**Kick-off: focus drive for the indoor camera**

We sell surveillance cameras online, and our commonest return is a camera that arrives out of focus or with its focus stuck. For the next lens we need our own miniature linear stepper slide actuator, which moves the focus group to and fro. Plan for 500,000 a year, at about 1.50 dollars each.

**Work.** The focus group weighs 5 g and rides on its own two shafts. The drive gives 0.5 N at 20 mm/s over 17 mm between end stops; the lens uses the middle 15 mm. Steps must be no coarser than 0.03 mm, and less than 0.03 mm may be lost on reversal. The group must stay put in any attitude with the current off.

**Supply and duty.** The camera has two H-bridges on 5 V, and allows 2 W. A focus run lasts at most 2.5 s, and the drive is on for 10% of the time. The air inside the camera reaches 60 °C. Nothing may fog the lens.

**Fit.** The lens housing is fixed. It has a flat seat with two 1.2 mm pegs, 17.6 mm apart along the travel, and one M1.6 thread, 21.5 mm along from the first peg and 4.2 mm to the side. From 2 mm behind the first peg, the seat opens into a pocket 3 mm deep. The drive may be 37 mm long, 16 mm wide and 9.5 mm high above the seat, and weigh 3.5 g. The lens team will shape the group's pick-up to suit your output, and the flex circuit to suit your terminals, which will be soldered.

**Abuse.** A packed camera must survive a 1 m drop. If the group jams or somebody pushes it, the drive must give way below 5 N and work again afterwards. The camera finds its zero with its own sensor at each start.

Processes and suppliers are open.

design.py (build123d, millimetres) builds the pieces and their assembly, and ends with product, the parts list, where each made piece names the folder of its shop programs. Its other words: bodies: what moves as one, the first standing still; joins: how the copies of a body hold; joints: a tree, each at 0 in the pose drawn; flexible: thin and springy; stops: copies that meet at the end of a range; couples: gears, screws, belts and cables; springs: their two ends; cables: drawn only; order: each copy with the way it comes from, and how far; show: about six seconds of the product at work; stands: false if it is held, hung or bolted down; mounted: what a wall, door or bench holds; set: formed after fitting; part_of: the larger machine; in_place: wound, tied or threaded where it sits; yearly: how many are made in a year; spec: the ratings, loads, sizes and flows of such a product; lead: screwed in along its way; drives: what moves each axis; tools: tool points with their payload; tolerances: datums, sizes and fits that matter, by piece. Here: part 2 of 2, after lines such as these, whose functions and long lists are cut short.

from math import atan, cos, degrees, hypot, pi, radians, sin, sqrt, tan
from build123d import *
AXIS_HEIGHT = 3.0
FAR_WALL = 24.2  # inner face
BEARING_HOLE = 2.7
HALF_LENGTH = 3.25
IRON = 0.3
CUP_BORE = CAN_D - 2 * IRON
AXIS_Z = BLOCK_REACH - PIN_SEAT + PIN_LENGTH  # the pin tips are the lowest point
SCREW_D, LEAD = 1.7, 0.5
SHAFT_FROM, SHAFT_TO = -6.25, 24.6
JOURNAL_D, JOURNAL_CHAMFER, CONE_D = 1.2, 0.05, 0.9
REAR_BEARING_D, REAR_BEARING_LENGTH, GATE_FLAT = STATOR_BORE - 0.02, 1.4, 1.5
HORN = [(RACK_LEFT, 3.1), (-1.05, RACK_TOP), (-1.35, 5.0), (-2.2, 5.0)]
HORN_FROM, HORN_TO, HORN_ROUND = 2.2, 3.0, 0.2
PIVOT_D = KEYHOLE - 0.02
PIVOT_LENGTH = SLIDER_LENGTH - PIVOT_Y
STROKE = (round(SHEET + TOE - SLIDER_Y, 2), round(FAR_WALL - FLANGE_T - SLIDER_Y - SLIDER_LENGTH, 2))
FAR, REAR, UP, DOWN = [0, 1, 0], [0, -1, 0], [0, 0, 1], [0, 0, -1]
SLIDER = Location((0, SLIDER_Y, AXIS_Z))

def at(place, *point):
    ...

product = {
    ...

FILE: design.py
    "order": [
        {"put": ["Bracket-1"]},
        # the spring lies in its nest; the rack winds and squeezes it as it comes down, and then rests on the near cheek
        {"group": "slider", "steps": [
            {"put": ["Carriage-1"]},
            {"put": ["Rack spring-1"], "from": UP, "travel": 5},
            {"put": ["Rack-1"], "from": UP, "travel": 6},
            {"put": ["Pivot pin-1"], "from": REAR, "travel": 8}]},
        {"put": ["@slider"], "from": UP, "travel": 8},
        # an anvil backs the far wall while the rod's tip is pressed in
        {"put": ["Guide rod-1"], "from": REAR, "travel": 27},
        {"put": ["Stator cup-1"], "from": REAR, "travel": 3},
        *[{"group": f"phase {n}", "steps": [
            {"put": [f"Bobbin-{n}"]},
            {"put": [f"Coil-{n}"], "in_place": "wound"},
            {"put": [f"Inner yoke-{n}"], "from": way, "travel": 4}]} for n, way in ((1, REAR), (2, FAR))],
        {"group": "terminals", "steps": [
            {"put": ["Terminal block-1"]},
            {"put": [f"Terminal pin-{n}" for n in (1, 2, 3, 4)], "from": DOWN, "travel": 3}]},
        # the coil ends are wrapped on the pins and soldered before the cups cover the windings
        {"group": "windings", "steps": [
            {"put": ["@phase 1"]},
            {"put": ["@phase 2"], "from": REAR, "travel": 3},
            {"put": ["@terminals"], "from": DOWN, "travel": 3}]},
        {"put": ["@windings"], "from": REAR, "travel": 5},
        {"group": "rear cup", "steps": [
            {"put": ["Stator cup-2"]},
            {"put": ["Bearing holder-1"], "from": REAR, "travel": 3}]},
        {"put": ["@rear cup"], "from": REAR, "travel": 5},
        {"put": ["Far bearing-1"], "path": [[0, -3, 0], [0, 0, 8]]},
        # grease holds this ball in its seat until the shaft meets it
        {"put": ["Pivot ball-1"], "path": [[0, -3, 0], [0, 0, 8]]},
        {"group": "rotor", "steps": [{"put": ["Lead screw-1"]}, {"put": ["Rotor magnet-1"], "from": REAR, "travel": 7}]},
        # thread, rod and pivot pin get a film of low-outgassing PTFE grease; the journal passes under the teeth, and the thread picks them up
        {"put": ["@rotor"], "from": REAR, "travel": 34, "lead": LEAD, "at": [0, 0, AXIS_Z]},
        {"put": ["Pivot ball-2"], "from": REAR, "travel": 3},
        {"put": ["Rear bearing-1"], "from": REAR, "travel": 4},
        {"put": ["Spring cap-1"], "from": REAR, "travel": 3},
    ],
    "show": [
        {"move": {"focus": STROKE[0]}, "seconds": 1.3},
        {"move": {"focus": STROKE[1]}, "seconds": 2.2},
        {"move": {"focus": -3}, "seconds": 1.3},
        {"move": {"focus": 1.5}, "seconds": 0.7},
        {"move": {"focus": 0}, "seconds": 0.5},
    ],
    # the lengths along the screw are held, so that they stay within the cap's setting
    "tolerances": {"Bracket": {"features": [{"at": [0, FAR_WALL, AXIS_HEIGHT + BEARING_HOLE], "place": 0.1}]},
                   "Stator cup": {"features": [{"at": [(CUP_BORE + IRON) / 2, 0, HALF_LENGTH], "place": 0.08}]},
                   "Lead screw": {"features": [{"at": [(CONE_D + JOURNAL_D) / 4, 0, SHAFT_TO], "place": 0.05}]},
                   # the rear bearing centres the magnet in the claws; the pivot pin is tight in the rack and free in the keyholes
                   "Rear bearing": {"features": [{"at": [-REAR_BEARING_D / 2, 0, -REAR_BEARING_LENGTH / 2], "size": [-0.06, 0.01]}]},
                   "Pivot pin": {"features": [{"at": [PIVOT_D / 2, 0, PIVOT_LENGTH / 2], "size": [-0.012, 0.01]}]}},
    "stands": False,
    "mounted": ["Bracket-1"],
    "part_of": "surveillance camera lens",
    "spec": {"grams": 3, "volts": 5, "watts": 2, "size": [33.6, 14.4, None], "mates": [["Bracket-1", "holes 17.6"]],
             "work": [{"drive": "rotor", "by": "motor", "out": "focus", "travel": STROKE[1] - STROKE[0], "newtons": 0.5, "rated": 0.5}],
             # the peak thrust, and a finger that pushes the standing slider until the rack skips
             "loads": [{"on": "Rack-1", "newtons": newtons, "way": way, "at": at(SLIDER, HORN[2][0], HORN_TO, HORN[2][1])} for newtons, way in ((1.2, FAR), (4, REAR))]},
}
